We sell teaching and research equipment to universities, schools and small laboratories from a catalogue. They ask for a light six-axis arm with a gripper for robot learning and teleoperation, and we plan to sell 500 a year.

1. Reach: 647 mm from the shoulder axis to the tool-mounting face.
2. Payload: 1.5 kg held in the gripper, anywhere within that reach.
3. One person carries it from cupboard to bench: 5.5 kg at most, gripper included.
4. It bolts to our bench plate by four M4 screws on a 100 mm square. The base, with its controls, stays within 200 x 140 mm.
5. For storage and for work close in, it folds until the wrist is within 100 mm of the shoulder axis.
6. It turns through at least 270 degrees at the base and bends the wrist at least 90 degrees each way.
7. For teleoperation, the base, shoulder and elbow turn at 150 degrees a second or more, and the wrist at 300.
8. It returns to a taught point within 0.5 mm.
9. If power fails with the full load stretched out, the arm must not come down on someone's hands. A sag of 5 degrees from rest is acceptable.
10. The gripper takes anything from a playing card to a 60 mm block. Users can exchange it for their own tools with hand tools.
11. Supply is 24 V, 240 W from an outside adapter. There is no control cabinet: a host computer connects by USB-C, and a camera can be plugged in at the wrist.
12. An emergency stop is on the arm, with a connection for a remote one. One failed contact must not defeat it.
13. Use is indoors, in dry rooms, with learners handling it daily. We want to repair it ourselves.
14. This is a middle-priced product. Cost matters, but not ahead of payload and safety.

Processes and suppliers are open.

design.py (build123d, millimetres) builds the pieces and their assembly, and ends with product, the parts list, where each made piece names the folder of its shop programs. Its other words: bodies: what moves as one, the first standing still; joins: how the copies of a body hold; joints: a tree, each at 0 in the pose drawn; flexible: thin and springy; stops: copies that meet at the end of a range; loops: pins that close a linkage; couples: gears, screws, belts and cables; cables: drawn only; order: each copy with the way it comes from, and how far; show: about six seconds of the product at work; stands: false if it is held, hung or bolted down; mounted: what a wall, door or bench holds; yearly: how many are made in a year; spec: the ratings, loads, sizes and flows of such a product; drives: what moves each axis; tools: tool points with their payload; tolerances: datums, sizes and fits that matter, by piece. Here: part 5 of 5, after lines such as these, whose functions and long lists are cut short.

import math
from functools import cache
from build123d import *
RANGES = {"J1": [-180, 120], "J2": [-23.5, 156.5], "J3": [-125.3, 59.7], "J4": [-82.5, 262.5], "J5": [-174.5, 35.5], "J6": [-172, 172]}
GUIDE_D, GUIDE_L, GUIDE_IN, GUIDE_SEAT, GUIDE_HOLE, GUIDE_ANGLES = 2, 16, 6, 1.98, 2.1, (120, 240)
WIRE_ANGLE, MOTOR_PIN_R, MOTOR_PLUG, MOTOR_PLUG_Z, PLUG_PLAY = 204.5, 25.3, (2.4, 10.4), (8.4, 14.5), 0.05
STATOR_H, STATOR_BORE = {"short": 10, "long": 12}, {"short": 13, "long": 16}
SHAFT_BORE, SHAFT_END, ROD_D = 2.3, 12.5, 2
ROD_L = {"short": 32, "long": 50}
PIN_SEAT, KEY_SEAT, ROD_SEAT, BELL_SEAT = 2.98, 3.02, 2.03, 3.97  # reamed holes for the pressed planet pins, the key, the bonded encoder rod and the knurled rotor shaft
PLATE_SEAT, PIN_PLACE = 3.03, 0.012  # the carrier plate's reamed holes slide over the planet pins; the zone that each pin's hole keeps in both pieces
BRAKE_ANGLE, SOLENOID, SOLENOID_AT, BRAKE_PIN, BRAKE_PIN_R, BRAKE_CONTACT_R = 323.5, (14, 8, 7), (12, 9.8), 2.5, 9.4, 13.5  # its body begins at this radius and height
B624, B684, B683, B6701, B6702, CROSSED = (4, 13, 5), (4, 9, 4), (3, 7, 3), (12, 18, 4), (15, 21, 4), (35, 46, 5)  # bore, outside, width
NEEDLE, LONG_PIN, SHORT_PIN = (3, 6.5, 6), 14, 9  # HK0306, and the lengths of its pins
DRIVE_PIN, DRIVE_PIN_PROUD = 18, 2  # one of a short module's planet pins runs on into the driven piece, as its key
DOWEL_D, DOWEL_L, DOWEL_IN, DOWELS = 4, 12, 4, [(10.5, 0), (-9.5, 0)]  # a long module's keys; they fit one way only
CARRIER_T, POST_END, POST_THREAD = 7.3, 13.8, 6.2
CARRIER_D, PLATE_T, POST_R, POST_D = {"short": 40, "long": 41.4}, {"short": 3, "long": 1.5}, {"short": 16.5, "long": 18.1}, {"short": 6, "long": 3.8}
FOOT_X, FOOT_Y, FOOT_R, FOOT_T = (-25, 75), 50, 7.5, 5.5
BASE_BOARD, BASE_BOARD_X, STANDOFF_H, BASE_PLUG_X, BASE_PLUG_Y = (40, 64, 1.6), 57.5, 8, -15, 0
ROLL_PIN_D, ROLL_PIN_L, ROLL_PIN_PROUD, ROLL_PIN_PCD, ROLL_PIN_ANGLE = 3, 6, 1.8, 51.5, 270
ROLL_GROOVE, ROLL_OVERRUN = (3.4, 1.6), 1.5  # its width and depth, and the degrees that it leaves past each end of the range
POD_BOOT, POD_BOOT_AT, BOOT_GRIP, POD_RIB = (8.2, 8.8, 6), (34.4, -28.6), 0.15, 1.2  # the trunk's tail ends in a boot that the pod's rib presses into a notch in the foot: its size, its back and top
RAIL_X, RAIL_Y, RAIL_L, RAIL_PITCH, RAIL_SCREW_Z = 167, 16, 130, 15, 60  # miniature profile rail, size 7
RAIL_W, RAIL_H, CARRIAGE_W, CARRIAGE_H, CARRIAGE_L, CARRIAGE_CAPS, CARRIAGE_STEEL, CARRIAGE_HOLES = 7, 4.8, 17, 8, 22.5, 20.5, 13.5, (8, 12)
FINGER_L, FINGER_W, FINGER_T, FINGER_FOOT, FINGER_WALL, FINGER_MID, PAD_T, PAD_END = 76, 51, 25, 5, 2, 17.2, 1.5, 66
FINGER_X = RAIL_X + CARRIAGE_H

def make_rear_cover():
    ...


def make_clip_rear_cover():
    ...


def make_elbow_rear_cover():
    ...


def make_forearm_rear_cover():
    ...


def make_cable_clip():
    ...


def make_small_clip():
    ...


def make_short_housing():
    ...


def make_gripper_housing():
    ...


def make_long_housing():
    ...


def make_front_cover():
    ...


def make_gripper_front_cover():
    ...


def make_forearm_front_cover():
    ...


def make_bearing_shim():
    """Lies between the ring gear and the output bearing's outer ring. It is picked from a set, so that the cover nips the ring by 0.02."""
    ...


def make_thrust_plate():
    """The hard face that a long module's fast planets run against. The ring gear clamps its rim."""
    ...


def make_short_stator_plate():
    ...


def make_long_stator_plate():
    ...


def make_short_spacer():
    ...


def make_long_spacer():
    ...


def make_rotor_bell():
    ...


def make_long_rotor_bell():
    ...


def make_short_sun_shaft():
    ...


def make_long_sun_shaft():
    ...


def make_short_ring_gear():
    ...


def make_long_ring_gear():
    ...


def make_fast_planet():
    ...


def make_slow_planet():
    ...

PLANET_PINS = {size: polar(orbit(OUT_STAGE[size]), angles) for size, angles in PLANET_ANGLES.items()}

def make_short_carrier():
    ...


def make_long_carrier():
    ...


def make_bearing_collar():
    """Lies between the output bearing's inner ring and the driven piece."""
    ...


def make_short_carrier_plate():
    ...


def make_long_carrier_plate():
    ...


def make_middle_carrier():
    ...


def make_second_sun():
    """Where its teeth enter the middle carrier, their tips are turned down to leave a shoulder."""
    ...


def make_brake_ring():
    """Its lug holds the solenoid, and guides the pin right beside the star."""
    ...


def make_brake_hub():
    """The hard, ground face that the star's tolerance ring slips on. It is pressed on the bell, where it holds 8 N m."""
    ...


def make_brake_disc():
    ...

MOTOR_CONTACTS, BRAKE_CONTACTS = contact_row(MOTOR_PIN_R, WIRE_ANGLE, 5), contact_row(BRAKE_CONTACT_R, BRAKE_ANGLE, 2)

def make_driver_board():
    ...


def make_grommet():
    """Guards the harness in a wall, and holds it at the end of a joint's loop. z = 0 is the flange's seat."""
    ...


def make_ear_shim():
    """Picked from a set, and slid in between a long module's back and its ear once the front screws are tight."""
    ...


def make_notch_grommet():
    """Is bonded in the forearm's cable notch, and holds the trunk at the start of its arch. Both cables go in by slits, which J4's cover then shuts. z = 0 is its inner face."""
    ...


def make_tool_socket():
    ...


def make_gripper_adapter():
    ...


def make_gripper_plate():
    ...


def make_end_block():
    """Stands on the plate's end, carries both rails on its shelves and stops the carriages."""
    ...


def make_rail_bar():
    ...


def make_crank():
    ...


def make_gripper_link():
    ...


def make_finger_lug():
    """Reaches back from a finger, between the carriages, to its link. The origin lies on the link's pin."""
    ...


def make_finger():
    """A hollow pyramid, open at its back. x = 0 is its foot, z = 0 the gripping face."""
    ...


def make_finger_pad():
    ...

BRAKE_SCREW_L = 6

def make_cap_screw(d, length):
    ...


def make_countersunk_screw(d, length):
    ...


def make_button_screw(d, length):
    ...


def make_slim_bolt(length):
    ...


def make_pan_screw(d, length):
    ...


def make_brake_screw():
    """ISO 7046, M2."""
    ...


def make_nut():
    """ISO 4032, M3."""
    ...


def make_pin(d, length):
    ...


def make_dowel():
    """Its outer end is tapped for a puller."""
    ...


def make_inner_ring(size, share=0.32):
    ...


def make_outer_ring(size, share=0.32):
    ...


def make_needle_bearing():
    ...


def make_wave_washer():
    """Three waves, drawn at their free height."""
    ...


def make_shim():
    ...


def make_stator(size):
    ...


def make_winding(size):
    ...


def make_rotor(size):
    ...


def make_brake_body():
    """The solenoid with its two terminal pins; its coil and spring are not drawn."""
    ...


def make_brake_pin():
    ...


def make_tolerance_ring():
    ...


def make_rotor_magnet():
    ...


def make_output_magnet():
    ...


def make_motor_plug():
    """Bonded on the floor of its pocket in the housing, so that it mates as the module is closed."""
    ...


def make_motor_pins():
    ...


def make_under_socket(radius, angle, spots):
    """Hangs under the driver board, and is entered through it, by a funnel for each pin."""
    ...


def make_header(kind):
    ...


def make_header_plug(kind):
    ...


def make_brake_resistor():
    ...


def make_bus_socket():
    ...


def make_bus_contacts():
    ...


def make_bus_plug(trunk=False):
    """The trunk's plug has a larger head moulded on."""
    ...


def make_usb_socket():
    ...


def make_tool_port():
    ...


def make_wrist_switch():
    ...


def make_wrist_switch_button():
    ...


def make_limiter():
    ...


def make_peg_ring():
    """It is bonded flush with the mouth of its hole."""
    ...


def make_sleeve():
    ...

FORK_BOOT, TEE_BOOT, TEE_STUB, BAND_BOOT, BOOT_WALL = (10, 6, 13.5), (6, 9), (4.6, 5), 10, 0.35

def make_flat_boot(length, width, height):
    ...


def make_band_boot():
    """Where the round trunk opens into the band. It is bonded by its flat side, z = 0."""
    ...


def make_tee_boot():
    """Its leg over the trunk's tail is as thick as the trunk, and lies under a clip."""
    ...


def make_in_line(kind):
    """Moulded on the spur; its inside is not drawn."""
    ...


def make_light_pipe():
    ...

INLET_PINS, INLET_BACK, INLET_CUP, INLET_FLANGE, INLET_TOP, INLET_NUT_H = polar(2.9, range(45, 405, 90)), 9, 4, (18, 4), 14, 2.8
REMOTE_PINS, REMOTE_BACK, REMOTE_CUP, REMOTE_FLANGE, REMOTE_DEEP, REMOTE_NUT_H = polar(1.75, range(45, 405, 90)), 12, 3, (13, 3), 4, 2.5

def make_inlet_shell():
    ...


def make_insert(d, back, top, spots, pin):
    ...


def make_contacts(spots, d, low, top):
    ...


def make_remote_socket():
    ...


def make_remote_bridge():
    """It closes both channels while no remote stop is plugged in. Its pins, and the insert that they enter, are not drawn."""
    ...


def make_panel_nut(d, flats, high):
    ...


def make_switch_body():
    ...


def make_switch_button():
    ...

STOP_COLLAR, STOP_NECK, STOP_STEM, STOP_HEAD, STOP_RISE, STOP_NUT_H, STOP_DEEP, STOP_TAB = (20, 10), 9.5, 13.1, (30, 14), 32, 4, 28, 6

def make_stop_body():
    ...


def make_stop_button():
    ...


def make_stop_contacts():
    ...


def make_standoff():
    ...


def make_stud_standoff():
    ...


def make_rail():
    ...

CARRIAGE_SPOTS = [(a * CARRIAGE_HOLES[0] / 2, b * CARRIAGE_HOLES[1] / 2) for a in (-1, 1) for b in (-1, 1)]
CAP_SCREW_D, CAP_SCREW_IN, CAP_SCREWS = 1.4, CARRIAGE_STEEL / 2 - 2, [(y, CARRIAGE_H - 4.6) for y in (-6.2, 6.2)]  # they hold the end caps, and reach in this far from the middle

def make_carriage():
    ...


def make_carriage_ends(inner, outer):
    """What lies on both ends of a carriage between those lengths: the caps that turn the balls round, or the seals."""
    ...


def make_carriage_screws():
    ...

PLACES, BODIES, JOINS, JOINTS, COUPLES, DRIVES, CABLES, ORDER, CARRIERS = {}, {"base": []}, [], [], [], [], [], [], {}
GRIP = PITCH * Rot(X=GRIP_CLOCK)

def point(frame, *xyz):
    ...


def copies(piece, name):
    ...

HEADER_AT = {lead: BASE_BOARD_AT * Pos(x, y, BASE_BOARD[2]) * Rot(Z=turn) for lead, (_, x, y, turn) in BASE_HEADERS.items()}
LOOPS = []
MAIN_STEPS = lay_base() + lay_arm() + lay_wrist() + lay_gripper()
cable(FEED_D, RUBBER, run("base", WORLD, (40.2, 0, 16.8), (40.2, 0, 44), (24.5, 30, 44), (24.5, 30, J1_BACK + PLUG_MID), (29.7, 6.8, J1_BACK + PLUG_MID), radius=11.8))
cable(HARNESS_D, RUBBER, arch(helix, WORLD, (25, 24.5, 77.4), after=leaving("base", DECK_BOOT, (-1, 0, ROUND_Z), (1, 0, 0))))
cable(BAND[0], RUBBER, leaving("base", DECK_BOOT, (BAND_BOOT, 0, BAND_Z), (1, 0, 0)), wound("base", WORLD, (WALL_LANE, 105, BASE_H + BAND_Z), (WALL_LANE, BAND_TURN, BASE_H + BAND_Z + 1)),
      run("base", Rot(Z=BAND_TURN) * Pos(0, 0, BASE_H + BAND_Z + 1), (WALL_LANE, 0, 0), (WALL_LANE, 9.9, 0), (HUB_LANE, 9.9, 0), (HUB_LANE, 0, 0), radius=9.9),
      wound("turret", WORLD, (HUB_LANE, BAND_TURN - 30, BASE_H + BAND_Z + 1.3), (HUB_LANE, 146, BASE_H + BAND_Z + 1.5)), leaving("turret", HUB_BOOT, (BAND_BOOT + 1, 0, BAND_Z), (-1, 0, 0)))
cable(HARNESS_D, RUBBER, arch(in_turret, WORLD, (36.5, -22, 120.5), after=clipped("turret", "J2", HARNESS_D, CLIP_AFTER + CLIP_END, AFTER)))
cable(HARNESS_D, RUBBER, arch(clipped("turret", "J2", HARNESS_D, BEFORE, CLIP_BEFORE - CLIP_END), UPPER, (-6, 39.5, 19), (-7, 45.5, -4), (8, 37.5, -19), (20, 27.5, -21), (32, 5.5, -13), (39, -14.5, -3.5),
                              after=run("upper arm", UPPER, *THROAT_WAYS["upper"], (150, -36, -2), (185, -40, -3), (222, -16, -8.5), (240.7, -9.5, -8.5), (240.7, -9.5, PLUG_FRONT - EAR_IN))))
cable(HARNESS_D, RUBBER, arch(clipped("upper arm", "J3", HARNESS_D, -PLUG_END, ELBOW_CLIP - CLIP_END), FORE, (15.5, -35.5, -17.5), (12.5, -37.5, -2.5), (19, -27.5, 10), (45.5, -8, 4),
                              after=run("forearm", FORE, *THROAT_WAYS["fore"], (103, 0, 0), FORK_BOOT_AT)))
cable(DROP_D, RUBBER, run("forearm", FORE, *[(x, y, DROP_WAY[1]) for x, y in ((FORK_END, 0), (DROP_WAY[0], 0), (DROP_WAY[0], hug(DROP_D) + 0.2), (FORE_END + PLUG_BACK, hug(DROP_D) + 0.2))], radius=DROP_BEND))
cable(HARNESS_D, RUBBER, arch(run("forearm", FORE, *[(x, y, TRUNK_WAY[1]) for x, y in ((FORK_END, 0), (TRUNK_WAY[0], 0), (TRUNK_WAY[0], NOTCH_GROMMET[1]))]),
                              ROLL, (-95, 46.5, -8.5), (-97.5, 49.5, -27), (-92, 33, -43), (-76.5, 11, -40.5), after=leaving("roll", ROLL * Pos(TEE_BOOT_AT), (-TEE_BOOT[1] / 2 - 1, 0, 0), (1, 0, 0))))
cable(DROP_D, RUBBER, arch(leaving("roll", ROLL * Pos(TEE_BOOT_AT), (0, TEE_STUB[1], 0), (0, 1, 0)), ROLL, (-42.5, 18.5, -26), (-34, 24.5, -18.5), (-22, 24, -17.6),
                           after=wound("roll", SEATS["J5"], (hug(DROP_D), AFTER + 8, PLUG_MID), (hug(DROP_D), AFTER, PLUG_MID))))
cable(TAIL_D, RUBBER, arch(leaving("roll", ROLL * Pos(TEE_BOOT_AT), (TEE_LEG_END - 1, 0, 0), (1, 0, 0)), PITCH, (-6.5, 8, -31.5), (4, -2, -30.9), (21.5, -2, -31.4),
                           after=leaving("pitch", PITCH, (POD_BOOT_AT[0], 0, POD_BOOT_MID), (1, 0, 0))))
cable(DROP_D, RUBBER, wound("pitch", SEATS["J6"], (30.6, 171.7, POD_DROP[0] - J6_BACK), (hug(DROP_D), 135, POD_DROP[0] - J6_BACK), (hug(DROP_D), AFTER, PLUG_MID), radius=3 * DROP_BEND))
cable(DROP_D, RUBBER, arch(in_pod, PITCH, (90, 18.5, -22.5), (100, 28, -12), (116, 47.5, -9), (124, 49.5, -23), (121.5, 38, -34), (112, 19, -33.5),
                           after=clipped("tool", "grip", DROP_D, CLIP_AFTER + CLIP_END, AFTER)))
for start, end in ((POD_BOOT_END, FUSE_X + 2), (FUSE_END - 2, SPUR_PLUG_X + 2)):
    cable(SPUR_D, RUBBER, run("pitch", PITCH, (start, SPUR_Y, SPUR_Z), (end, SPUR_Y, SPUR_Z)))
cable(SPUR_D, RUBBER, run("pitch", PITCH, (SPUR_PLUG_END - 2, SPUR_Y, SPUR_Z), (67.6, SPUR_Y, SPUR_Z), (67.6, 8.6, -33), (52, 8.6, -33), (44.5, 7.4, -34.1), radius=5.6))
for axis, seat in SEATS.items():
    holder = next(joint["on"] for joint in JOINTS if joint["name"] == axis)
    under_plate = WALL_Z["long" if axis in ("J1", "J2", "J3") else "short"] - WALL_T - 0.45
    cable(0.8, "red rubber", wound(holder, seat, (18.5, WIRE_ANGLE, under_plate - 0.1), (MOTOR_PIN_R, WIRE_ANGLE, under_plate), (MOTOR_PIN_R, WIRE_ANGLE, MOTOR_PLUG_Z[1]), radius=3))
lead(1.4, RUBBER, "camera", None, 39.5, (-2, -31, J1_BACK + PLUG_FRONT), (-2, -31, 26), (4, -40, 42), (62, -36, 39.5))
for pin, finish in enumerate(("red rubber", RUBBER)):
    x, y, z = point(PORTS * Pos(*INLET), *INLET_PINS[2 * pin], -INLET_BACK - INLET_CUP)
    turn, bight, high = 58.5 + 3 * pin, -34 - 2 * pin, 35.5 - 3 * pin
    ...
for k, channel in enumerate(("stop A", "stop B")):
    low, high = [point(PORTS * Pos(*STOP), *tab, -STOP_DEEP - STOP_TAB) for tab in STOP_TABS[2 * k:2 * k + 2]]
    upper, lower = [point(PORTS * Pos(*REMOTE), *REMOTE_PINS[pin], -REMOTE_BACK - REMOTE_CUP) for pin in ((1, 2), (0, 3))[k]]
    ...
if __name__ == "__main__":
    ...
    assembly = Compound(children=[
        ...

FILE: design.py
        *[place * piece for piece, place in copies(make_tool_socket(), "Tool socket")],  # Tool socket
        *[place * piece for piece, place in copies(make_gripper_adapter(), "Gripper adapter")],  # Gripper adapter
        *[place * piece for piece, place in copies(make_gripper_plate(), "Gripper plate")],  # Gripper plate
        *[place * piece for piece, place in copies(make_end_block(), "End block")],  # End block
        *[place * piece for piece, place in copies(make_rail_bar(), "Rail bar")],  # Rail bar
        *[place * piece for piece, place in copies(make_crank(), "Crank")],  # Crank
        *[place * piece for piece, place in copies(make_gripper_link(), "Gripper link")],  # Gripper link
        *[place * piece for piece, place in copies(make_finger_lug(), "Finger lug")],  # Finger lug
        *[place * piece for piece, place in copies(make_finger(), "Finger")],  # Finger
        *[place * piece for piece, place in copies(make_finger_pad(), "Finger pad")],  # Finger pad
        *[place * piece for piece, place in copies(make_rear_cover(), "Rear cover")],  # Rear cover
        *[place * piece for piece, place in copies(make_clip_rear_cover(), "Clip rear cover")],  # Clip rear cover
        *[place * piece for piece, place in copies(make_elbow_rear_cover(), "Elbow rear cover")],  # Elbow rear cover
        *[place * piece for piece, place in copies(make_forearm_rear_cover(), "Forearm rear cover")],  # Forearm rear cover
        *[place * piece for piece, place in copies(make_driver_board(), "Driver board")],  # Driver board
        *[place * piece for piece, place in copies(make_short_housing(), "Short housing")],  # Short housing
        *[place * piece for piece, place in copies(make_long_housing(), "Long housing")],  # Long housing
        *[place * piece for piece, place in copies(make_gripper_housing(), "Gripper housing")],  # Gripper housing
        *[place * piece for piece, place in copies(make_front_cover(), "Front cover")],  # Front cover
        *[place * piece for piece, place in copies(make_gripper_front_cover(), "Gripper front cover")],  # Gripper front cover
        *[place * piece for piece, place in copies(make_forearm_front_cover(), "Forearm front cover")],  # Forearm front cover
        *[place * piece for piece, place in copies(make_short_stator_plate(), "Short stator plate")],  # Short stator plate
        *[place * piece for piece, place in copies(make_long_stator_plate(), "Long stator plate")],  # Long stator plate
        *[place * piece for piece, place in copies(make_short_spacer(), "Short spacer")],  # Short spacer
        *[place * piece for piece, place in copies(make_long_spacer(), "Long spacer")],  # Long spacer
        *[place * piece for piece, place in copies(make_rotor_bell(), "Rotor bell")],  # Rotor bell
        *[place * piece for piece, place in copies(make_long_rotor_bell(), "Long rotor bell")],  # Long rotor bell
        *[place * piece for piece, place in copies(make_short_sun_shaft(), "Short sun shaft")],  # Short sun shaft
        *[place * piece for piece, place in copies(make_long_sun_shaft(), "Long sun shaft")],  # Long sun shaft
        *[place * piece for piece, place in copies(make_short_ring_gear(), "Short ring gear")],  # Short ring gear
        *[place * piece for piece, place in copies(make_long_ring_gear(), "Long ring gear")],  # Long ring gear
        *[place * piece for piece, place in copies(make_fast_planet(), "Fast planet")],  # Fast planet
        *[place * piece for piece, place in copies(make_slow_planet(), "Slow planet")],  # Slow planet
        *[place * piece for piece, place in copies(make_short_carrier(), "Short carrier")],  # Short carrier
        *[place * piece for piece, place in copies(make_long_carrier(), "Long carrier")],  # Long carrier
        *[place * piece for piece, place in copies(make_short_carrier_plate(), "Short carrier plate")],  # Short carrier plate
        *[place * piece for piece, place in copies(make_long_carrier_plate(), "Long carrier plate")],  # Long carrier plate
        *[place * piece for piece, place in copies(make_middle_carrier(), "Middle carrier")],  # Middle carrier
        *[place * piece for piece, place in copies(make_second_sun(), "Second sun")],  # Second sun
        *[place * piece for piece, place in copies(make_brake_ring(), "Brake ring")],  # Brake ring
        *[place * piece for piece, place in copies(make_brake_hub(), "Brake hub")],  # Brake hub
        *[place * piece for piece, place in copies(make_bearing_collar(), "Bearing collar")],  # Bearing collar
        *[place * piece for piece, place in copies(make_bearing_shim(), "Bearing shim")],  # Bearing shim
        *[place * piece for piece, place in copies(make_thrust_plate(), "Thrust plate")],  # Thrust plate
        *[place * piece for piece, place in copies(make_ear_shim(), "Ear shim")],  # Ear shim
        *[place * piece for piece, place in copies(make_cable_clip(), "Cable clip")],  # Cable clip
        *[place * piece for piece, place in copies(make_small_clip(), "Small clip")],  # Small clip
        *[place * piece for piece, place in copies(make_grommet(), "Grommet")],  # Grommet
        *[place * piece for piece, place in copies(make_notch_grommet(), "Notch grommet")],  # Notch grommet
        *[place * piece for piece, place in copies(make_stator("short"), "Stator")],  # Stator
        *[place * piece for piece, place in copies(make_winding("short"), "Winding")],  # Winding
        *[place * piece for piece, place in copies(make_rotor("short"), "Rotor")],  # Rotor
        *[place * piece for piece, place in copies(make_stator("long"), "Long stator")],  # Long stator
        *[place * piece for piece, place in copies(make_winding("long"), "Long winding")],  # Long winding
        *[place * piece for piece, place in copies(make_rotor("long"), "Long rotor")],  # Long rotor
        *[place * piece for piece, place in copies(make_motor_plug(), "Motor plug")],  # Motor plug
        *[place * piece for piece, place in copies(make_motor_pins(), "Motor pins")],  # Motor pins
        *[place * piece for piece, place in copies(make_under_socket(MOTOR_PIN_R, WIRE_ANGLE, MOTOR_CONTACTS), "Motor socket")],  # Motor socket
        *[place * piece for piece, place in copies(make_under_socket(BRAKE_CONTACT_R, BRAKE_ANGLE, BRAKE_CONTACTS), "Brake socket")],  # Brake socket
        *[place * piece for piece, place in copies(make_brake_disc(), "Brake disc")],  # Brake disc
        *[place * piece for piece, place in copies(make_rotor_magnet(), "Rotor magnet")],  # Rotor magnet
        *[place * piece for piece, place in copies(make_output_magnet(), "Output magnet")],  # Output magnet
        *[place * piece for piece, place in copies(make_needle_bearing(), "Needle bearing")],  # Needle bearing
        *[place * piece for piece, place in copies(make_wave_washer(), "Wave washer")],  # Wave washer
        *[place * piece for piece, place in copies(make_bus_socket(), "Bus socket")],  # Bus socket
        *[place * piece for piece, place in copies(make_bus_contacts(), "Bus contacts")],  # Bus contacts
        *[place * piece for piece, place in copies(make_bus_plug(), "Bus plug")],  # Bus plug
        *[place * piece for piece, place in copies(make_bus_plug(trunk=True), "Trunk plug")],  # Trunk plug
        *[place * piece for piece, place in copies(make_header("Power"), "Power socket")],  # Power socket
        *[place * piece for piece, place in copies(make_header_plug("Power"), "Power plug")],  # Power plug
        *[place * piece for piece, place in copies(make_header("Signal"), "Signal socket")],  # Signal socket
        *[place * piece for piece, place in copies(make_header_plug("Signal"), "Signal plug")],  # Signal plug
        *[place * piece for piece, place in copies(make_usb_socket(), "USB socket")],  # USB socket
        *[place * piece for piece, place in copies(make_tool_port(), "Tool port")],  # Tool port
        *[place * piece for piece, place in copies(make_wrist_switch(), "Wrist switch")],  # Wrist switch
        *[place * piece for piece, place in copies(make_wrist_switch_button(), "Wrist switch button")],  # Wrist switch button
        *[place * piece for piece, place in copies(make_peg_ring(), "Peg ring")],  # Peg ring
        *[place * piece for piece, place in copies(make_limiter(), "Limiter")],  # Limiter
        *[place * piece for piece, place in copies(make_sleeve(), "Sleeve")],  # Sleeve
        *[place * piece for piece, place in copies(make_band_boot(), "Band boot")],  # Band boot
        *[place * piece for piece, place in copies(make_flat_boot(*FORK_BOOT), "Fork boot")],  # Fork boot
        *[place * piece for piece, place in copies(make_tee_boot(), "Tee boot")],  # Tee boot
        *[place * piece for piece, place in copies(make_flat_boot(*POD_BOOT), "Pod boot")],  # Pod boot
        *[place * piece for piece, place in copies(make_in_line("fuse"), "Spur fuse")],  # Spur fuse
        *[place * piece for piece, place in copies(make_in_line("plug"), "Spur plug")],  # Spur plug
        *[place * piece for piece, place in copies(make_light_pipe(), "Light pipe")],  # Light pipe
        *[place * piece for piece, place in copies(make_inlet_shell(), "Inlet shell")],  # Inlet shell
        *[place * piece for piece, place in copies(make_insert(10, INLET_BACK, INLET_FLANGE[1], INLET_PINS, 1.5), "Inlet insert")],  # Inlet insert
        *[place * piece for piece, place in copies(make_contacts(INLET_PINS, 1.5, -INLET_BACK - INLET_CUP, INLET_TOP - 2), "Inlet pins")],  # Inlet pins
        *[place * piece for piece, place in copies(make_standoff(), "Standoff")],  # Standoff
        *[place * piece for piece, place in copies(make_stud_standoff(), "Stud standoff")],  # Stud standoff
        *[place * piece for piece, place in copies(make_rail(), "Rail")],  # Rail
        *[place * piece for piece, place in copies(make_carriage(), "Carriage")],  # Carriage
        *[place * piece for piece, place in copies(make_carriage_ends(CARRIAGE_STEEL, CARRIAGE_CAPS), "Carriage caps")],  # Carriage caps
        *[place * piece for piece, place in copies(make_carriage_ends(CARRIAGE_CAPS, CARRIAGE_L), "Carriage seals")],  # Carriage seals
        *[place * piece for piece, place in copies(make_carriage_screws(), "Carriage screws")],  # Carriage screws
        *[place * piece for piece, place in copies(make_shim(), "Shim")],  # Shim
        *[place * piece for piece, place in copies(make_brake_body(), "Brake")],  # Brake
        *[place * piece for piece, place in copies(make_brake_pin(), "Brake pin")],  # Brake pin
        *[place * piece for piece, place in copies(make_tolerance_ring(), "Tolerance ring")],  # Tolerance ring
        *[place * piece for piece, place in copies(make_brake_resistor(), "Brake resistor")],  # Brake resistor
        *[place * piece for piece, place in copies(make_panel_nut(16, 19, INLET_NUT_H), "Inlet nut")],  # Inlet nut
        *[place * piece for piece, place in copies(make_remote_socket(), "Remote socket")],  # Remote socket
        *[place * piece for piece, place in copies(make_insert(8, REMOTE_BACK, -REMOTE_DEEP, REMOTE_PINS, 1.4), "Remote insert")],  # Remote insert
        *[place * piece for piece, place in copies(make_contacts(REMOTE_PINS, 1.4, -REMOTE_BACK - REMOTE_CUP, -REMOTE_DEEP), "Remote contacts")],  # Remote contacts
        *[place * piece for piece, place in copies(make_panel_nut(10, 12, REMOTE_NUT_H), "Remote nut")],  # Remote nut
        *[place * piece for piece, place in copies(make_remote_bridge(), "Remote bridge")],  # Remote bridge
        *[place * piece for piece, place in copies(make_stop_body(), "Stop switch")],  # Stop switch
        *[place * piece for piece, place in copies(make_stop_button(), "Stop switch button")],  # Stop switch button
        *[place * piece for piece, place in copies(make_panel_nut(16, 18, STOP_NUT_H), "Stop switch nut")],  # Stop switch nut
        *[place * piece for piece, place in copies(make_stop_contacts(), "Stop switch contacts")],  # Stop switch contacts
        *[place * piece for piece, place in copies(make_switch_body(), "Teach switch")],  # Teach switch
        *[place * piece for piece, place in copies(make_switch_button(), "Teach switch button")],  # Teach switch button
        *[place * piece for piece, place in copies(make_panel_nut(16, 18, 3), "Teach switch nut")],  # Teach switch nut
        *[place * piece for piece, place in copies(make_inner_ring(B683), "Bearing 683 inner ring")],  # Bearing 683 inner ring
        *[place * piece for piece, place in copies(make_outer_ring(B683), "Bearing 683 outer ring")],  # Bearing 683 outer ring
        *[place * piece for piece, place in copies(make_inner_ring(B624), "Bearing 624 inner ring")],  # Bearing 624 inner ring
        *[place * piece for piece, place in copies(make_outer_ring(B624), "Bearing 624 outer ring")],  # Bearing 624 outer ring
        *[place * piece for piece, place in copies(make_inner_ring(B684), "Bearing 684 inner ring")],  # Bearing 684 inner ring
        *[place * piece for piece, place in copies(make_outer_ring(B684), "Bearing 684 outer ring")],  # Bearing 684 outer ring
        *[place * piece for piece, place in copies(make_inner_ring(B6701), "Bearing 6701 inner ring")],  # Bearing 6701 inner ring
        *[place * piece for piece, place in copies(make_outer_ring(B6701), "Bearing 6701 outer ring")],  # Bearing 6701 outer ring
        *[place * piece for piece, place in copies(make_inner_ring(B6702), "Bearing 6702 inner ring")],  # Bearing 6702 inner ring
        *[place * piece for piece, place in copies(make_outer_ring(B6702), "Bearing 6702 outer ring")],  # Bearing 6702 outer ring
        *[place * piece for piece, place in copies(make_inner_ring(CROSSED, 0.55), "Output bearing inner ring")],  # Output bearing inner ring
        *[place * piece for piece, place in copies(make_outer_ring(CROSSED, 0.55), "Output bearing outer ring")],  # Output bearing outer ring
        *[place * piece for piece, place in copies(make_pin(NEEDLE[0], LONG_PIN), "Planet pin")],  # Planet pin
        *[place * piece for piece, place in copies(make_pin(NEEDLE[0], SHORT_PIN), "Short planet pin")],  # Short planet pin
        *[place * piece for piece, place in copies(make_pin(NEEDLE[0], DRIVE_PIN), "Drive pin")],  # Drive pin
        *[place * piece for piece, place in copies(make_dowel(), "Cheek dowel")],  # Cheek dowel
        *[place * piece for piece, place in copies(make_pin(GUIDE_D, GUIDE_L), "Guide pin")],  # Guide pin
        *[place * piece for piece, place in copies(make_pin(ROLL_PIN_D, ROLL_PIN_L), "Stop pin")],  # Stop pin
        *[place * piece for piece, place in copies(make_pin(ROD_D, ROD_L["short"]), "Short encoder rod")],  # Short encoder rod
        *[place * piece for piece, place in copies(make_pin(ROD_D, ROD_L["long"]), "Long encoder rod")],  # Long encoder rod
        *[place * piece for piece, place in copies(make_button_screw(3, 8), "Button screw M3x8")],  # Button screw M3x8
        *[place * piece for piece, place in copies(make_slim_bolt(8), "Slim bolt M2.5x8")],  # Slim bolt M2.5x8
        *[place * piece for piece, place in copies(make_slim_bolt(40), "Slim bolt M2.5x40")],  # Slim bolt M2.5x40
        *[place * piece for piece, place in copies(make_brake_screw(), "Brake screw")],  # Brake screw
        *[place * piece for piece, place in copies(make_nut(), "Nut M3")],  # Nut M3
        *[place * piece for piece, place in copies(make_cap_screw(2, 5), "Cap screw M2x5")],  # Cap screw M2x5
        *[place * piece for piece, place in copies(make_cap_screw(2, 8), "Cap screw M2x8")],  # Cap screw M2x8
        *[place * piece for piece, place in copies(make_cap_screw(2, 10), "Cap screw M2x10")],  # Cap screw M2x10
        *[place * piece for piece, place in copies(make_cap_screw(2.5, 8), "Cap screw M2.5x8")],  # Cap screw M2.5x8
        *[place * piece for piece, place in copies(make_cap_screw(2.5, 40), "Cap screw M2.5x40")],  # Cap screw M2.5x40
        *[place * piece for piece, place in copies(make_cap_screw(2.5, 55), "Cap screw M2.5x55")],  # Cap screw M2.5x55
        *[place * piece for piece, place in copies(make_cap_screw(3, 8), "Cap screw M3x8")],  # Cap screw M3x8
        *[place * piece for piece, place in copies(make_cap_screw(3, 10), "Cap screw M3x10")],  # Cap screw M3x10
        *[place * piece for piece, place in copies(make_cap_screw(3, 16), "Cap screw M3x16")],  # Cap screw M3x16
        *[place * piece for piece, place in copies(make_countersunk_screw(2, 6), "Countersunk screw M2x6")],  # Countersunk screw M2x6
        *[place * piece for piece, place in copies(make_countersunk_screw(2, 10), "Countersunk screw M2x10")],  # Countersunk screw M2x10
        *[place * piece for piece, place in copies(make_countersunk_screw(2.5, 5), "Countersunk screw M2.5x5")],  # Countersunk screw M2.5x5
        *[place * piece for piece, place in copies(make_countersunk_screw(2.5, 8), "Countersunk screw M2.5x8")],  # Countersunk screw M2.5x8
        *[place * piece for piece, place in copies(make_countersunk_screw(2.5, 10), "Countersunk screw M2.5x10")],  # Countersunk screw M2.5x10
        *[place * piece for piece, place in copies(make_countersunk_screw(3, 5), "Countersunk screw M3x5")],  # Countersunk screw M3x5
        *[place * piece for piece, place in copies(make_countersunk_screw(3, 8), "Countersunk screw M3x8")],  # Countersunk screw M3x8
        *[place * piece for piece, place in copies(make_countersunk_screw(3, 10), "Countersunk screw M3x10")],  # Countersunk screw M3x10
        *[place * piece for piece, place in copies(make_countersunk_screw(3, 12), "Countersunk screw M3x12")],  # Countersunk screw M3x12
        *[place * piece for piece, place in copies(make_countersunk_screw(3, 14), "Countersunk screw M3x14")],  # Countersunk screw M3x14
        *[place * piece for piece, place in copies(make_pan_screw(2, 5), "Pan screw M2x5")],  # Pan screw M2x5
        *[place * piece for piece, place in copies(make_pan_screw(3, 5), "Pan screw M3x5")],  # Pan screw M3x5
        *[place * piece for piece, place in copies(make_pan_screw(2.2, 6.5), "Tapping screw")],  # Tapping screw
    ])


def made(names, material, finish):
    return {name: {"folder": name.lower().replace(" ", "_"), "material": material, "finish": finish} for name in names.split(", ")}


def unit(sold_as, *parts):
    """A bought unit. Each part: name, material, finish, grams, and its threads if it has any."""
    return {name: {"bought": sold_as, "material": material, "finish": finish, "grams": grams, **({"threads": threads} if threads else {})} for name, material, finish, grams, *threads in parts}


def thread(male, d, pitch, z0, z1, x=0, y=0):
    return {"male": male, "d": d, "pitch": pitch, "from": [x, y, z0], "to": [x, y, z1]}


def cap_threads(male):
    return [{"male": male, "d": CAP_SCREW_D, "pitch": 0.3, "from": [side * CARRIAGE_STEEL / 2, y, z], "to": [side * CAP_SCREW_IN, y, z]} for side in (-1, 1) for y, z in CAP_SCREWS]


def rings(name, sold_as, inner, outer):
    return unit(sold_as, (name + " inner ring", "bearing steel", "ground steel", inner), (name + " outer ring", "bearing steel", "ground steel", outer))


def motor(size, torque, stator, winding, rotor):
    names = [name if size == "short" else "Long " + name.lower() for name in ("Stator", "Winding", "Rotor")]
    return unit(f"frameless outer-rotor motor 46 x {STATOR_H[size]}, 24 V, {torque} peak, with thermistor", (names[0], "laminated silicon steel", "steel", stator),
                (names[1], "enamelled copper", "copper", winding), (names[2], "steel ring with neodymium magnets", "nickel", rotor))


DARK, STANDARDS = "#303132 anodised", {"Cap": "ISO4762", "Countersunk": "ISO10642", "Button": "ISO7380", "Pan": "ISO7045"}
product = {
    "name": "Six-axis desktop research arm with parallel gripper",
    "yearly": 500,
    "pieces": {
        **made("Base, Turret, Upper arm, Forearm, Roll bracket, Pitch bracket, Tool socket, Gripper adapter, Gripper plate, End block, Crank, Gripper link, Finger lug, "
               "Drive disc, Rear cover, Clip rear cover, Elbow rear cover, Forearm rear cover, Short housing, Long housing, Gripper housing, Front cover, Gripper front cover, Rail bar, "
               "Forearm front cover, Cable clip, Small clip", "aluminium 6061-T6", DARK),
        **made("Short stator plate, Long stator plate, Brake ring", "aluminium 6061-T6", "aluminium"),
        **made("Short carrier, Long carrier", "aluminium 7075-T6", DARK),
        **made("Rotor bell, Long rotor bell, Short carrier plate, Long carrier plate, Bearing collar, Idler stub", "aluminium 7075-T6", "aluminium"),
        **made("Short sun shaft, Long sun shaft, Second sun, Fast planet, Slow planet, Short ring gear, Long ring gear, Middle carrier, Brake disc, Brake hub, "
               "Short spacer, Long spacer", "alloy steel 42CrMo4", "steel"),
        **made("Thrust plate", "spring steel", "steel"),
        **made("Bearing shim, Ear shim", "stainless steel 304", "stainless steel"),
        **made("Bottom cover", "aluminium 5052-H32", DARK),
        **made("Left upper panel, Right upper panel, Forearm panel, Wrist cap", "PC-ABS", "white plastic"),
        **made("Pod", "PC-ABS", "#303132 plastic"),
        **made("Finger", "PA12", "#2e2f30 plastic"),
        **made("Finger pad, Grommet, Notch grommet", "rubber NBR", "black rubber"),
        **made("Driver board, Base board, Wrist board", "FR4", "green"),
        # The motor and the output bearing are built to order, not to a catalogue's sizes; every bearing is drawn as two plain rings
        **motor("short", "0.35 N m, 0.9 N m", 42, 22, 26),
        **motor("long", "0.42 N m, 1.1 N m", 50, 25, 29),
        **unit("five-way cable plug, 2 mm pitch, 8 A", ("Motor plug", "PA6", "black plastic", 0.16), ("Motor pins", "gilt brass", "gold", 0.17)),
        **unit("five-way bottom-entry board socket, 2 mm pitch, 8 A", ("Motor socket", "PA6", "black plastic", 0.12)),
        **unit("two-way bottom-entry board socket, 2 mm pitch, 8 A", ("Brake socket", "PA6", "black plastic", 0.05)),
        # The star slips at 1.6 N m, 57 N m at the joint, and then loads the pin with 200 N; the stretched arm with its payload asks 25 N m, and is still held when a third of the grip is lost.
        # It then sinks 2.3 degrees from rest (1.0 before a tooth meets the pin), 4.3 from 60 degrees a second and 17 from 180. Each module's slip is tested, and its ring picked to give
        # 1.5 to 1.8 N m. The driver lifts the tooth off the pin before it pulls it in
        **unit("pull solenoid 14 x 8 x 7, 24 V, 4 W to pull and 0.5 W held, 2 mm stroke, sprung out, for a pin brake", ("Brake", "mild steel S235", "zinc steel", 4.2), ("Brake pin", "hardened steel, 60 HRC", "ground steel", 0.3)),
        **unit("tolerance ring 11 x 4, slips at 1.6 N m", ("Tolerance ring", "spring steel", "steel", 0.22)),
        "Wave washer": {"bought": "wave washer for a 9 mm bearing, 7.4 x 8.8 x 0.1, 5 N at 0.7", "material": "spring steel", "finish": "steel", "grams": 0.014, "flexible": True},
        **unit("encoder ring magnet 18 x 9 x 1.5, 20 poles on its face, bonded neodymium", ("Rotor magnet", "bonded neodymium", "black", 1.7)),
        **unit("ring magnet 5 x 2 x 2, magnetised across, neodymium", ("Output magnet", "neodymium", "nickel", 0.25)),
        # J1's output bearing alone takes the tilt of J2's slipping brake, so these bearings have no cage
        **rings("Output bearing", "slim crossed roller bearing 35 x 46 x 5, full complement of 62 rollers of 2 mm, sealed, 0.02 radial play before fitting, 5 kN static", 11, 11),
        **rings("Bearing 6701", "ball bearing 6701-2RS, 12 x 18 x 4", 1.2, 1.8),
        **rings("Bearing 6702", "ball bearing 6702-2RS, 15 x 21 x 4", 1.5, 2.1),
        **{f"Bearing {size} {ring} ring": {"bought": f"BEARING {size}"} for size in (624, 683, 684) for ring in ("inner", "outer")},
        **unit("drawn cup needle bearing HK0306, 3 x 6.5 x 6", ("Needle bearing", "bearing steel", "bright steel", 0.9)),
        **unit(f"hardened dowel pin 3 m6 x {LONG_PIN}, steel, ISO 8734", ("Planet pin", "hardened steel, 60 HRC", "ground steel", 0.78)),
        **unit(f"hardened dowel pin 3 m6 x {SHORT_PIN}, steel, ISO 8734", ("Short planet pin", "hardened steel, 60 HRC", "ground steel", 0.5)),
        **unit(f"hardened dowel pin 3 m6 x {DRIVE_PIN}, steel, ISO 8734", ("Drive pin", "hardened steel, 60 HRC", "ground steel", 1)),
        **unit(f"hardened pull dowel {DOWEL_D} m6 x {DOWEL_L}, tapped M2.5", ("Cheek dowel", "hardened steel, 60 HRC", "ground steel", 0.95)),
        **unit(f"hardened dowel pin {GUIDE_D} m6 x {GUIDE_L}, steel, ISO 8734", ("Guide pin", "hardened steel, 60 HRC", "ground steel", 0.39)),
        **unit(f"hardened dowel pin {ROLL_PIN_D} m6 x {ROLL_PIN_L}, steel, ISO 8734", ("Stop pin", "hardened steel, 60 HRC", "ground steel", 0.33)),
        **unit("ground stainless pin 2 m6 x 32", ("Short encoder rod", "stainless steel 304", "ground steel", 0.79)),

        **unit("ground stainless pin 2 m6 x 50", ("Long encoder rod", "stainless steel 304", "ground steel", 1.23)),
        **unit("flanged compression limiter for M2, 2.4 x 3.4 x 5.8, flange 6", ("Limiter", "stainless steel 304", "stainless steel", 0.3)),
        **unit("spacer ring 3 x 4.3 x 1", ("Shim", "stainless steel 304", "stainless steel", 0.06)),
        **unit("rubber bush 2.5 x 4.5, 2.5 long, 60 Shore A", ("Peg ring", "rubber NBR", "black rubber", 0.033)),
        **unit("cable sleeve, 0.8 wall, 8 long", ("Sleeve", "rubber CR", "black rubber", 0.1)),
        **unit("heat-shrink boot, adhesive lined, round 4.5 to flat 8 x 2.3", ("Band boot", "rubber EPDM", "black rubber", 0.32)),
        **unit("heat-shrink Y boot, adhesive lined, 4.5 to 4.5 and 3.2", ("Fork boot", "rubber EPDM", "black rubber", 0.95)),
        **unit("heat-shrink T boot, adhesive lined, 4.5 to 3.3 and 3.2", ("Tee boot", "rubber EPDM", "black rubber", 0.47)),
        **unit("heat-shrink boot, adhesive lined, 3.3 to three branches", ("Pod boot", "rubber EPDM", "black rubber", 0.5)),
        **unit("XT30 2+2 board socket, 15 A", ("Bus socket", "PA6", "black plastic", 0.7), ("Bus contacts", "gilt brass", "gold", 0.6)),
        **unit("XT30 2+2 angled cable plug, 15 A", ("Bus plug", "PA6", "black plastic", 1.3)),
        **unit("XT30 2+2 angled cable plug, 15 A, for a 4.5 mm cable", ("Trunk plug", "PA6", "black plastic", 1.5)),
        **unit("keyed two-way board socket VH, 10 A", ("Power socket", "PA6", "white plastic", 0.7)),
        **unit("keyed two-way cable plug VH, 10 A", ("Power plug", "PA6", "white plastic", 0.7)),
        **unit("keyed two-way board socket PH, 2 A", ("Signal socket", "PA6", "white plastic", 0.15)),
        **unit("keyed two-way cable plug PH, 2 A", ("Signal plug", "PA6", "white plastic", 0.15)),
        **unit("in-line fuse 2 A, 32 V, sleeved", ("Spur fuse", "PVC", "black plastic", 0.15)),
        **unit("keyed six-way in-line plug pair, 2 A", ("Spur plug", "PA6", "black plastic", 0.25)),
        **unit("power resistor TO-247, 4.7 ohm, 100 W on a heat sink", ("Brake resistor", "epoxy on a ceramic plate", "black plastic", 3.5)),
        **unit("panel light pipe, 3 mm, push-in", ("Light pipe", "acrylic", "clear", 0.05)),
        **unit("USB-C board socket, 16 pins", ("USB socket", "stainless steel 304", "stainless steel", 0.6)),
        **unit("board socket, 4 pins at 2.5 mm, side entry, 3 A", ("Tool port", "PA6", "black plastic", 0.4)),
        **unit("tactile switch 6 x 6 x 7, 50 mA", ("Wrist switch", "PA6", "black plastic", 0.2), ("Wrist switch button", "PA6", "black plastic", 0.04)),
        **unit("circular panel plug M12 T-coded, 4 pins, front mount M16 x 1.5, 63 V, 12 A", ("Inlet shell", "brass, nickel plated", "nickel", 16.5, thread(True, 16, 1.5, 0, -INLET_BACK)),
               ("Inlet insert", "PA6", "black plastic", 1.1), ("Inlet pins", "gilt brass", "gold", 1.5), ("Inlet nut", "brass, nickel plated", "nickel", 2.6, thread(False, 16, 1.5, 0, INLET_NUT_H))),
        **unit("circular panel socket M8 A-coded, 4 pins, front mount M10 x 0.75, 30 V, 4 A",
               ("Remote socket", "brass, nickel plated", "nickel", 5, thread(True, 10, 0.75, 0, -REMOTE_BACK), thread(False, 8, 1, REMOTE_FLANGE[1], -REMOTE_DEEP)),
               ("Remote insert", "PA6", "black plastic", 0.45), ("Remote contacts", "gilt brass", "gold", 0.6), ("Remote nut", "brass, nickel plated", "nickel", 1, thread(False, 10, 0.75, 0, REMOTE_NUT_H))),
        **unit("bridging plug M8, 4 pins, 1 to 2 and 3 to 4, 4 A", ("Remote bridge", "PA6", "black plastic", 1.1, thread(True, 8, 1, REMOTE_FLANGE[1], 0.5 - REMOTE_DEEP))),
        **unit("emergency stop, 16 mm, 30 mm mushroom, twist release, 2 NC, 3 A", ("Stop switch", "PA6", "yellow plastic", 4.2, thread(True, 16, 1, 0, -STOP_NECK)),
               ("Stop switch button", "PA6", "red plastic", 7), ("Stop switch nut", "PA6", "black plastic", 0.5, thread(False, 16, 1, 0, STOP_NUT_H)), ("Stop switch contacts", "PA6 and silvered brass", "black plastic", 9)),
        **unit("momentary panel switch, 16 mm, 1 NO, 3 A", ("Teach switch", "stainless steel 304", "stainless steel", 13.7, thread(True, 16, 1, 0, -15)),
               ("Teach switch button", "stainless steel 304", "stainless steel", 2.3), ("Teach switch nut", "nickel brass", "nickel", 2.4, thread(False, 16, 1, 0, 3))),
        **unit("brass spacer, hexagon 5.5, 8 long, tapped M3", ("Standoff", "brass", "brass", 1.4, thread(False, 3, 0.5, 0, STANDOFF_H))),
        **unit("brass spacer, hexagon 5.5, 6 long, tapped M3, with an M3 x 6 stud", ("Stud standoff", "brass", "brass", 1.41, thread(True, 3, 0.5, 0, -6), thread(False, 3, 0.5, 6, 1.5))),
        **unit(f"profile rail and carriage miniature 7, standard, {RAIL_L} long, 0.98 kN", ("Rail", "bearing steel", "ground steel", 28.6),
               ("Carriage", "bearing steel", "ground steel", 9, *[thread(False, 2, 0.4, CARRIAGE_H, CARRIAGE_H - 2.5, x, y) for x, y in CARRIAGE_SPOTS], *cap_threads(False)),
               ("Carriage caps", "acetal (POM)", "#2f6b3c plastic", 0.55), ("Carriage seals", "rubber NBR", "black rubber", 0.15),
               ("Carriage screws", "stainless steel 304", "stainless steel", 0.3, *cap_threads(True))),
        # All screws in metal are set with medium thread locker, but for the pod's two, whose heads lie on plastic. The fingers' screws take a ball-ended key.
        **{name: {"bought": f"{STANDARDS[name.split()[0]]} {name.split()[-1]}", "finish": "blackened steel"} for name in PLACES if " screw M" in name},
        **unit("socket screw M2.5 x 8 with a small head, 3.8", ("Slim bolt M2.5x8", "alloy steel 10.9", "blackened steel", 0.48, thread(True, 2.5, 0.45, 0, -8))),
        **unit("socket screw M2.5 x 40 with a small head, 3.8", ("Slim bolt M2.5x40", "alloy steel 10.9", "blackened steel", 1.7, thread(True, 2.5, 0.45, 0, -40))),
        **unit("countersunk cross-head screw M2 x 6, ISO 7046", ("Brake screw", "steel 8.8", "blackened steel", 0.17, thread(True, 2, 0.4, -1, -BRAKE_SCREW_L))),
        "Nut M3": {"bought": "ISO4032 M3"},
        "Tapping screw": {"bought": "TAPPING 2.2x6.5"},
    },
    "bodies": BODIES,
    # Stator plates, ring gears and output bearings go into a warm seat. A sleeve centres each encoder rod while its bond sets. The gears are packed with EP grease.
    # The cheek dowels and each rotor's rear bearing are bonded with retaining compound; the dowels are warmed and drawn by their threads for service.
    "joins": JOINS,
    # The planet pins are pressed into the carrier, and its plate slides over them: the holes of both keep so close a place that the plate's play takes up their error.
    "tolerances": {f"{size.title()} {piece}": {"features": [{"at": [round(x, 3), round(y, 3), -thick / 2], "d": d, "size": "H7", "position": PIN_PLACE} for x, y in pins]}
                   for size, pins in PLANET_PINS.items() for piece, d, thick in (("carrier", PIN_SEAT, CARRIER_T), ("carrier plate", PLATE_SEAT, PLATE_T[size]))},
    "joints": JOINTS,
    "stops": [{"joint": "J4", "at": end + side * ROLL_OVERRUN, "between": ["Roll bracket-1", "Stop pin-1"]} for end, side in zip(RANGES["J4"], (-1, 1))],
    "loops": LOOPS,
    "couples": COUPLES,
    # Load chart, with 1.5 kg in the fingers: J2 carries it without end to 0.4 m from its axis, and for a pick (20 s) at full reach. With the tool level, J4 and J5 carry it
    # for a pick, and 0.9 kg without end. The empty arm rests stretched within its ratings. The thermistors guard the windings, and J1 to J3 then stand on their brakes.
    # The gripper's driver limits the torque by the crank's angle to 50 N on each finger: 2.6 N m half open, 0.56 N m shut.
    "drives": DRIVES,
    "tools": [{"on": "Gripper plate-1", "at": point(GRIP, FINGER_X + PAD_END / 2, 0, 0), "payload_kg": 1.5}],
    # Supply: 24 V, 10 A from an outside adapter, by the M12 T-coded inlet (12 A), two 1 mm2 leads and a plug to the base board and its 10 A fuse.
    # Drive rail: 24 V, 10 A, through two MOSFETs in series. Each has its gate on a closed contact of its own in the emergency stop, and on one pair of the M8 socket for a remote stop,
    #   which a plug bridges when none is used. The controller reads both back, and arms them again only when the teach switch is pressed.
    #   A chopper puts the 4.7 ohm resistor on the rail above 26.5 V (150 W), and empties the rail after a stop.
    # Logic rails: 3.3 V from a regulator on each board, 0.1 A. The base board bridges USB to CAN at 1 Mbit/s, and reads the teach switch by its two leads; every board has a quartz clock.
    #   A TVS array guards the data pair at each USB socket.
    # Harness: flex cable with PFA cores in a PUR jacket of 0.45, in three lengths: base board to J1; J1, J2, J3; J3 to the gripper.
    #   The trunk, 4.5 across, has 2 x 0.75 mm2 (1.45 each), and in the two gaps beside them a CAN pair and a screened USB pair for the wrist camera (0.05 mm2, 1.3 a pair).
    #   Under the turret the same cores lie side by side in a band. J1's feed, 3.8, has no USB pair. A branch, 3.2, feeds one short module: 2 x 0.35 mm2 (1.05 each) and CAN.
    #   The tail across J5, 3.3, feeds only J6, the gripper and the wrist board (5 A): 2 x 0.35 mm2 (7 A) and both pairs, in a thin FEP jacket of 0.25. It bends on 3.5 diameters at the range's ends.
    #   Power and CAN meet each module in an XT30 2+2 plug (15 A); 120 ohm ends the bus on the base board and on the wrist board. Each length is threaded before its module
    #   is closed in, plugs end first. Clips, grommets and boots grip both ends of every span that moves, and none bends under three diameters in its joint's range.
    #   The USB pair has a plug on the base board, and one beside J3's that is not drawn
    # Motors: each has its driver board in its own module (three-phase bridge, 8 A peak), and a bonded ribbon with a five-way plug for the phases and the thermistor (3 A rated, 8 A peak).
    # Brakes: J1 to J3, 24 V, 0.17 A to pull; each solenoid's two pins plug into the driver board. Its switch is held off by 10 k while the controller
    #   is in reset or its pin floats, and opens by itself under 19 V, whatever the controller does.
    # Encoders: two angle sensors on each driver board face the rotor's magnet and the output's; they need no cable. Each driver also measures its rail.
    # Wrist board: 24 V, CAN and USB by a spur from the trunk's end, with a 2 A fuse at its start and a plug in the pod; it carries the wrist button, the camera socket and the RS485 tool port (24 V, 1.15 A).
    "cables": CABLES,
    "order": ORDER + MAIN_STEPS,
    "stands": False,
    "mounted": ["Base-1"],
    "show": [{"move": dict(zip(("J1", "J2", "J3", "J4", "J5", "J6", "grip"), pose)), "seconds": seconds} for *pose, seconds in (
        (-40, 40, 0, 0, 0, 26, 7, 1.1),
        (-40, 60, 0, 0, 0, 26, 7, 0.7),
        (-40, 60, 0, 0, 0, 26, -70, 0.5),
        (0, 40, -35, 90, -30, -70, -70, 1.3),
        (45, 60, 0, 0, 0, 26, -70, 1.3),
        (45, 60, 0, 0, 0, 26, 0, 0.5),
        (0, 0, 0, 0, 0, 0, 0, 1.2))],
    "spec": {"grams": 4800, "volts": 24, "watts": 240, "mates": [["Base-1", f"holes {2 * FOOT_Y}"]]},
}
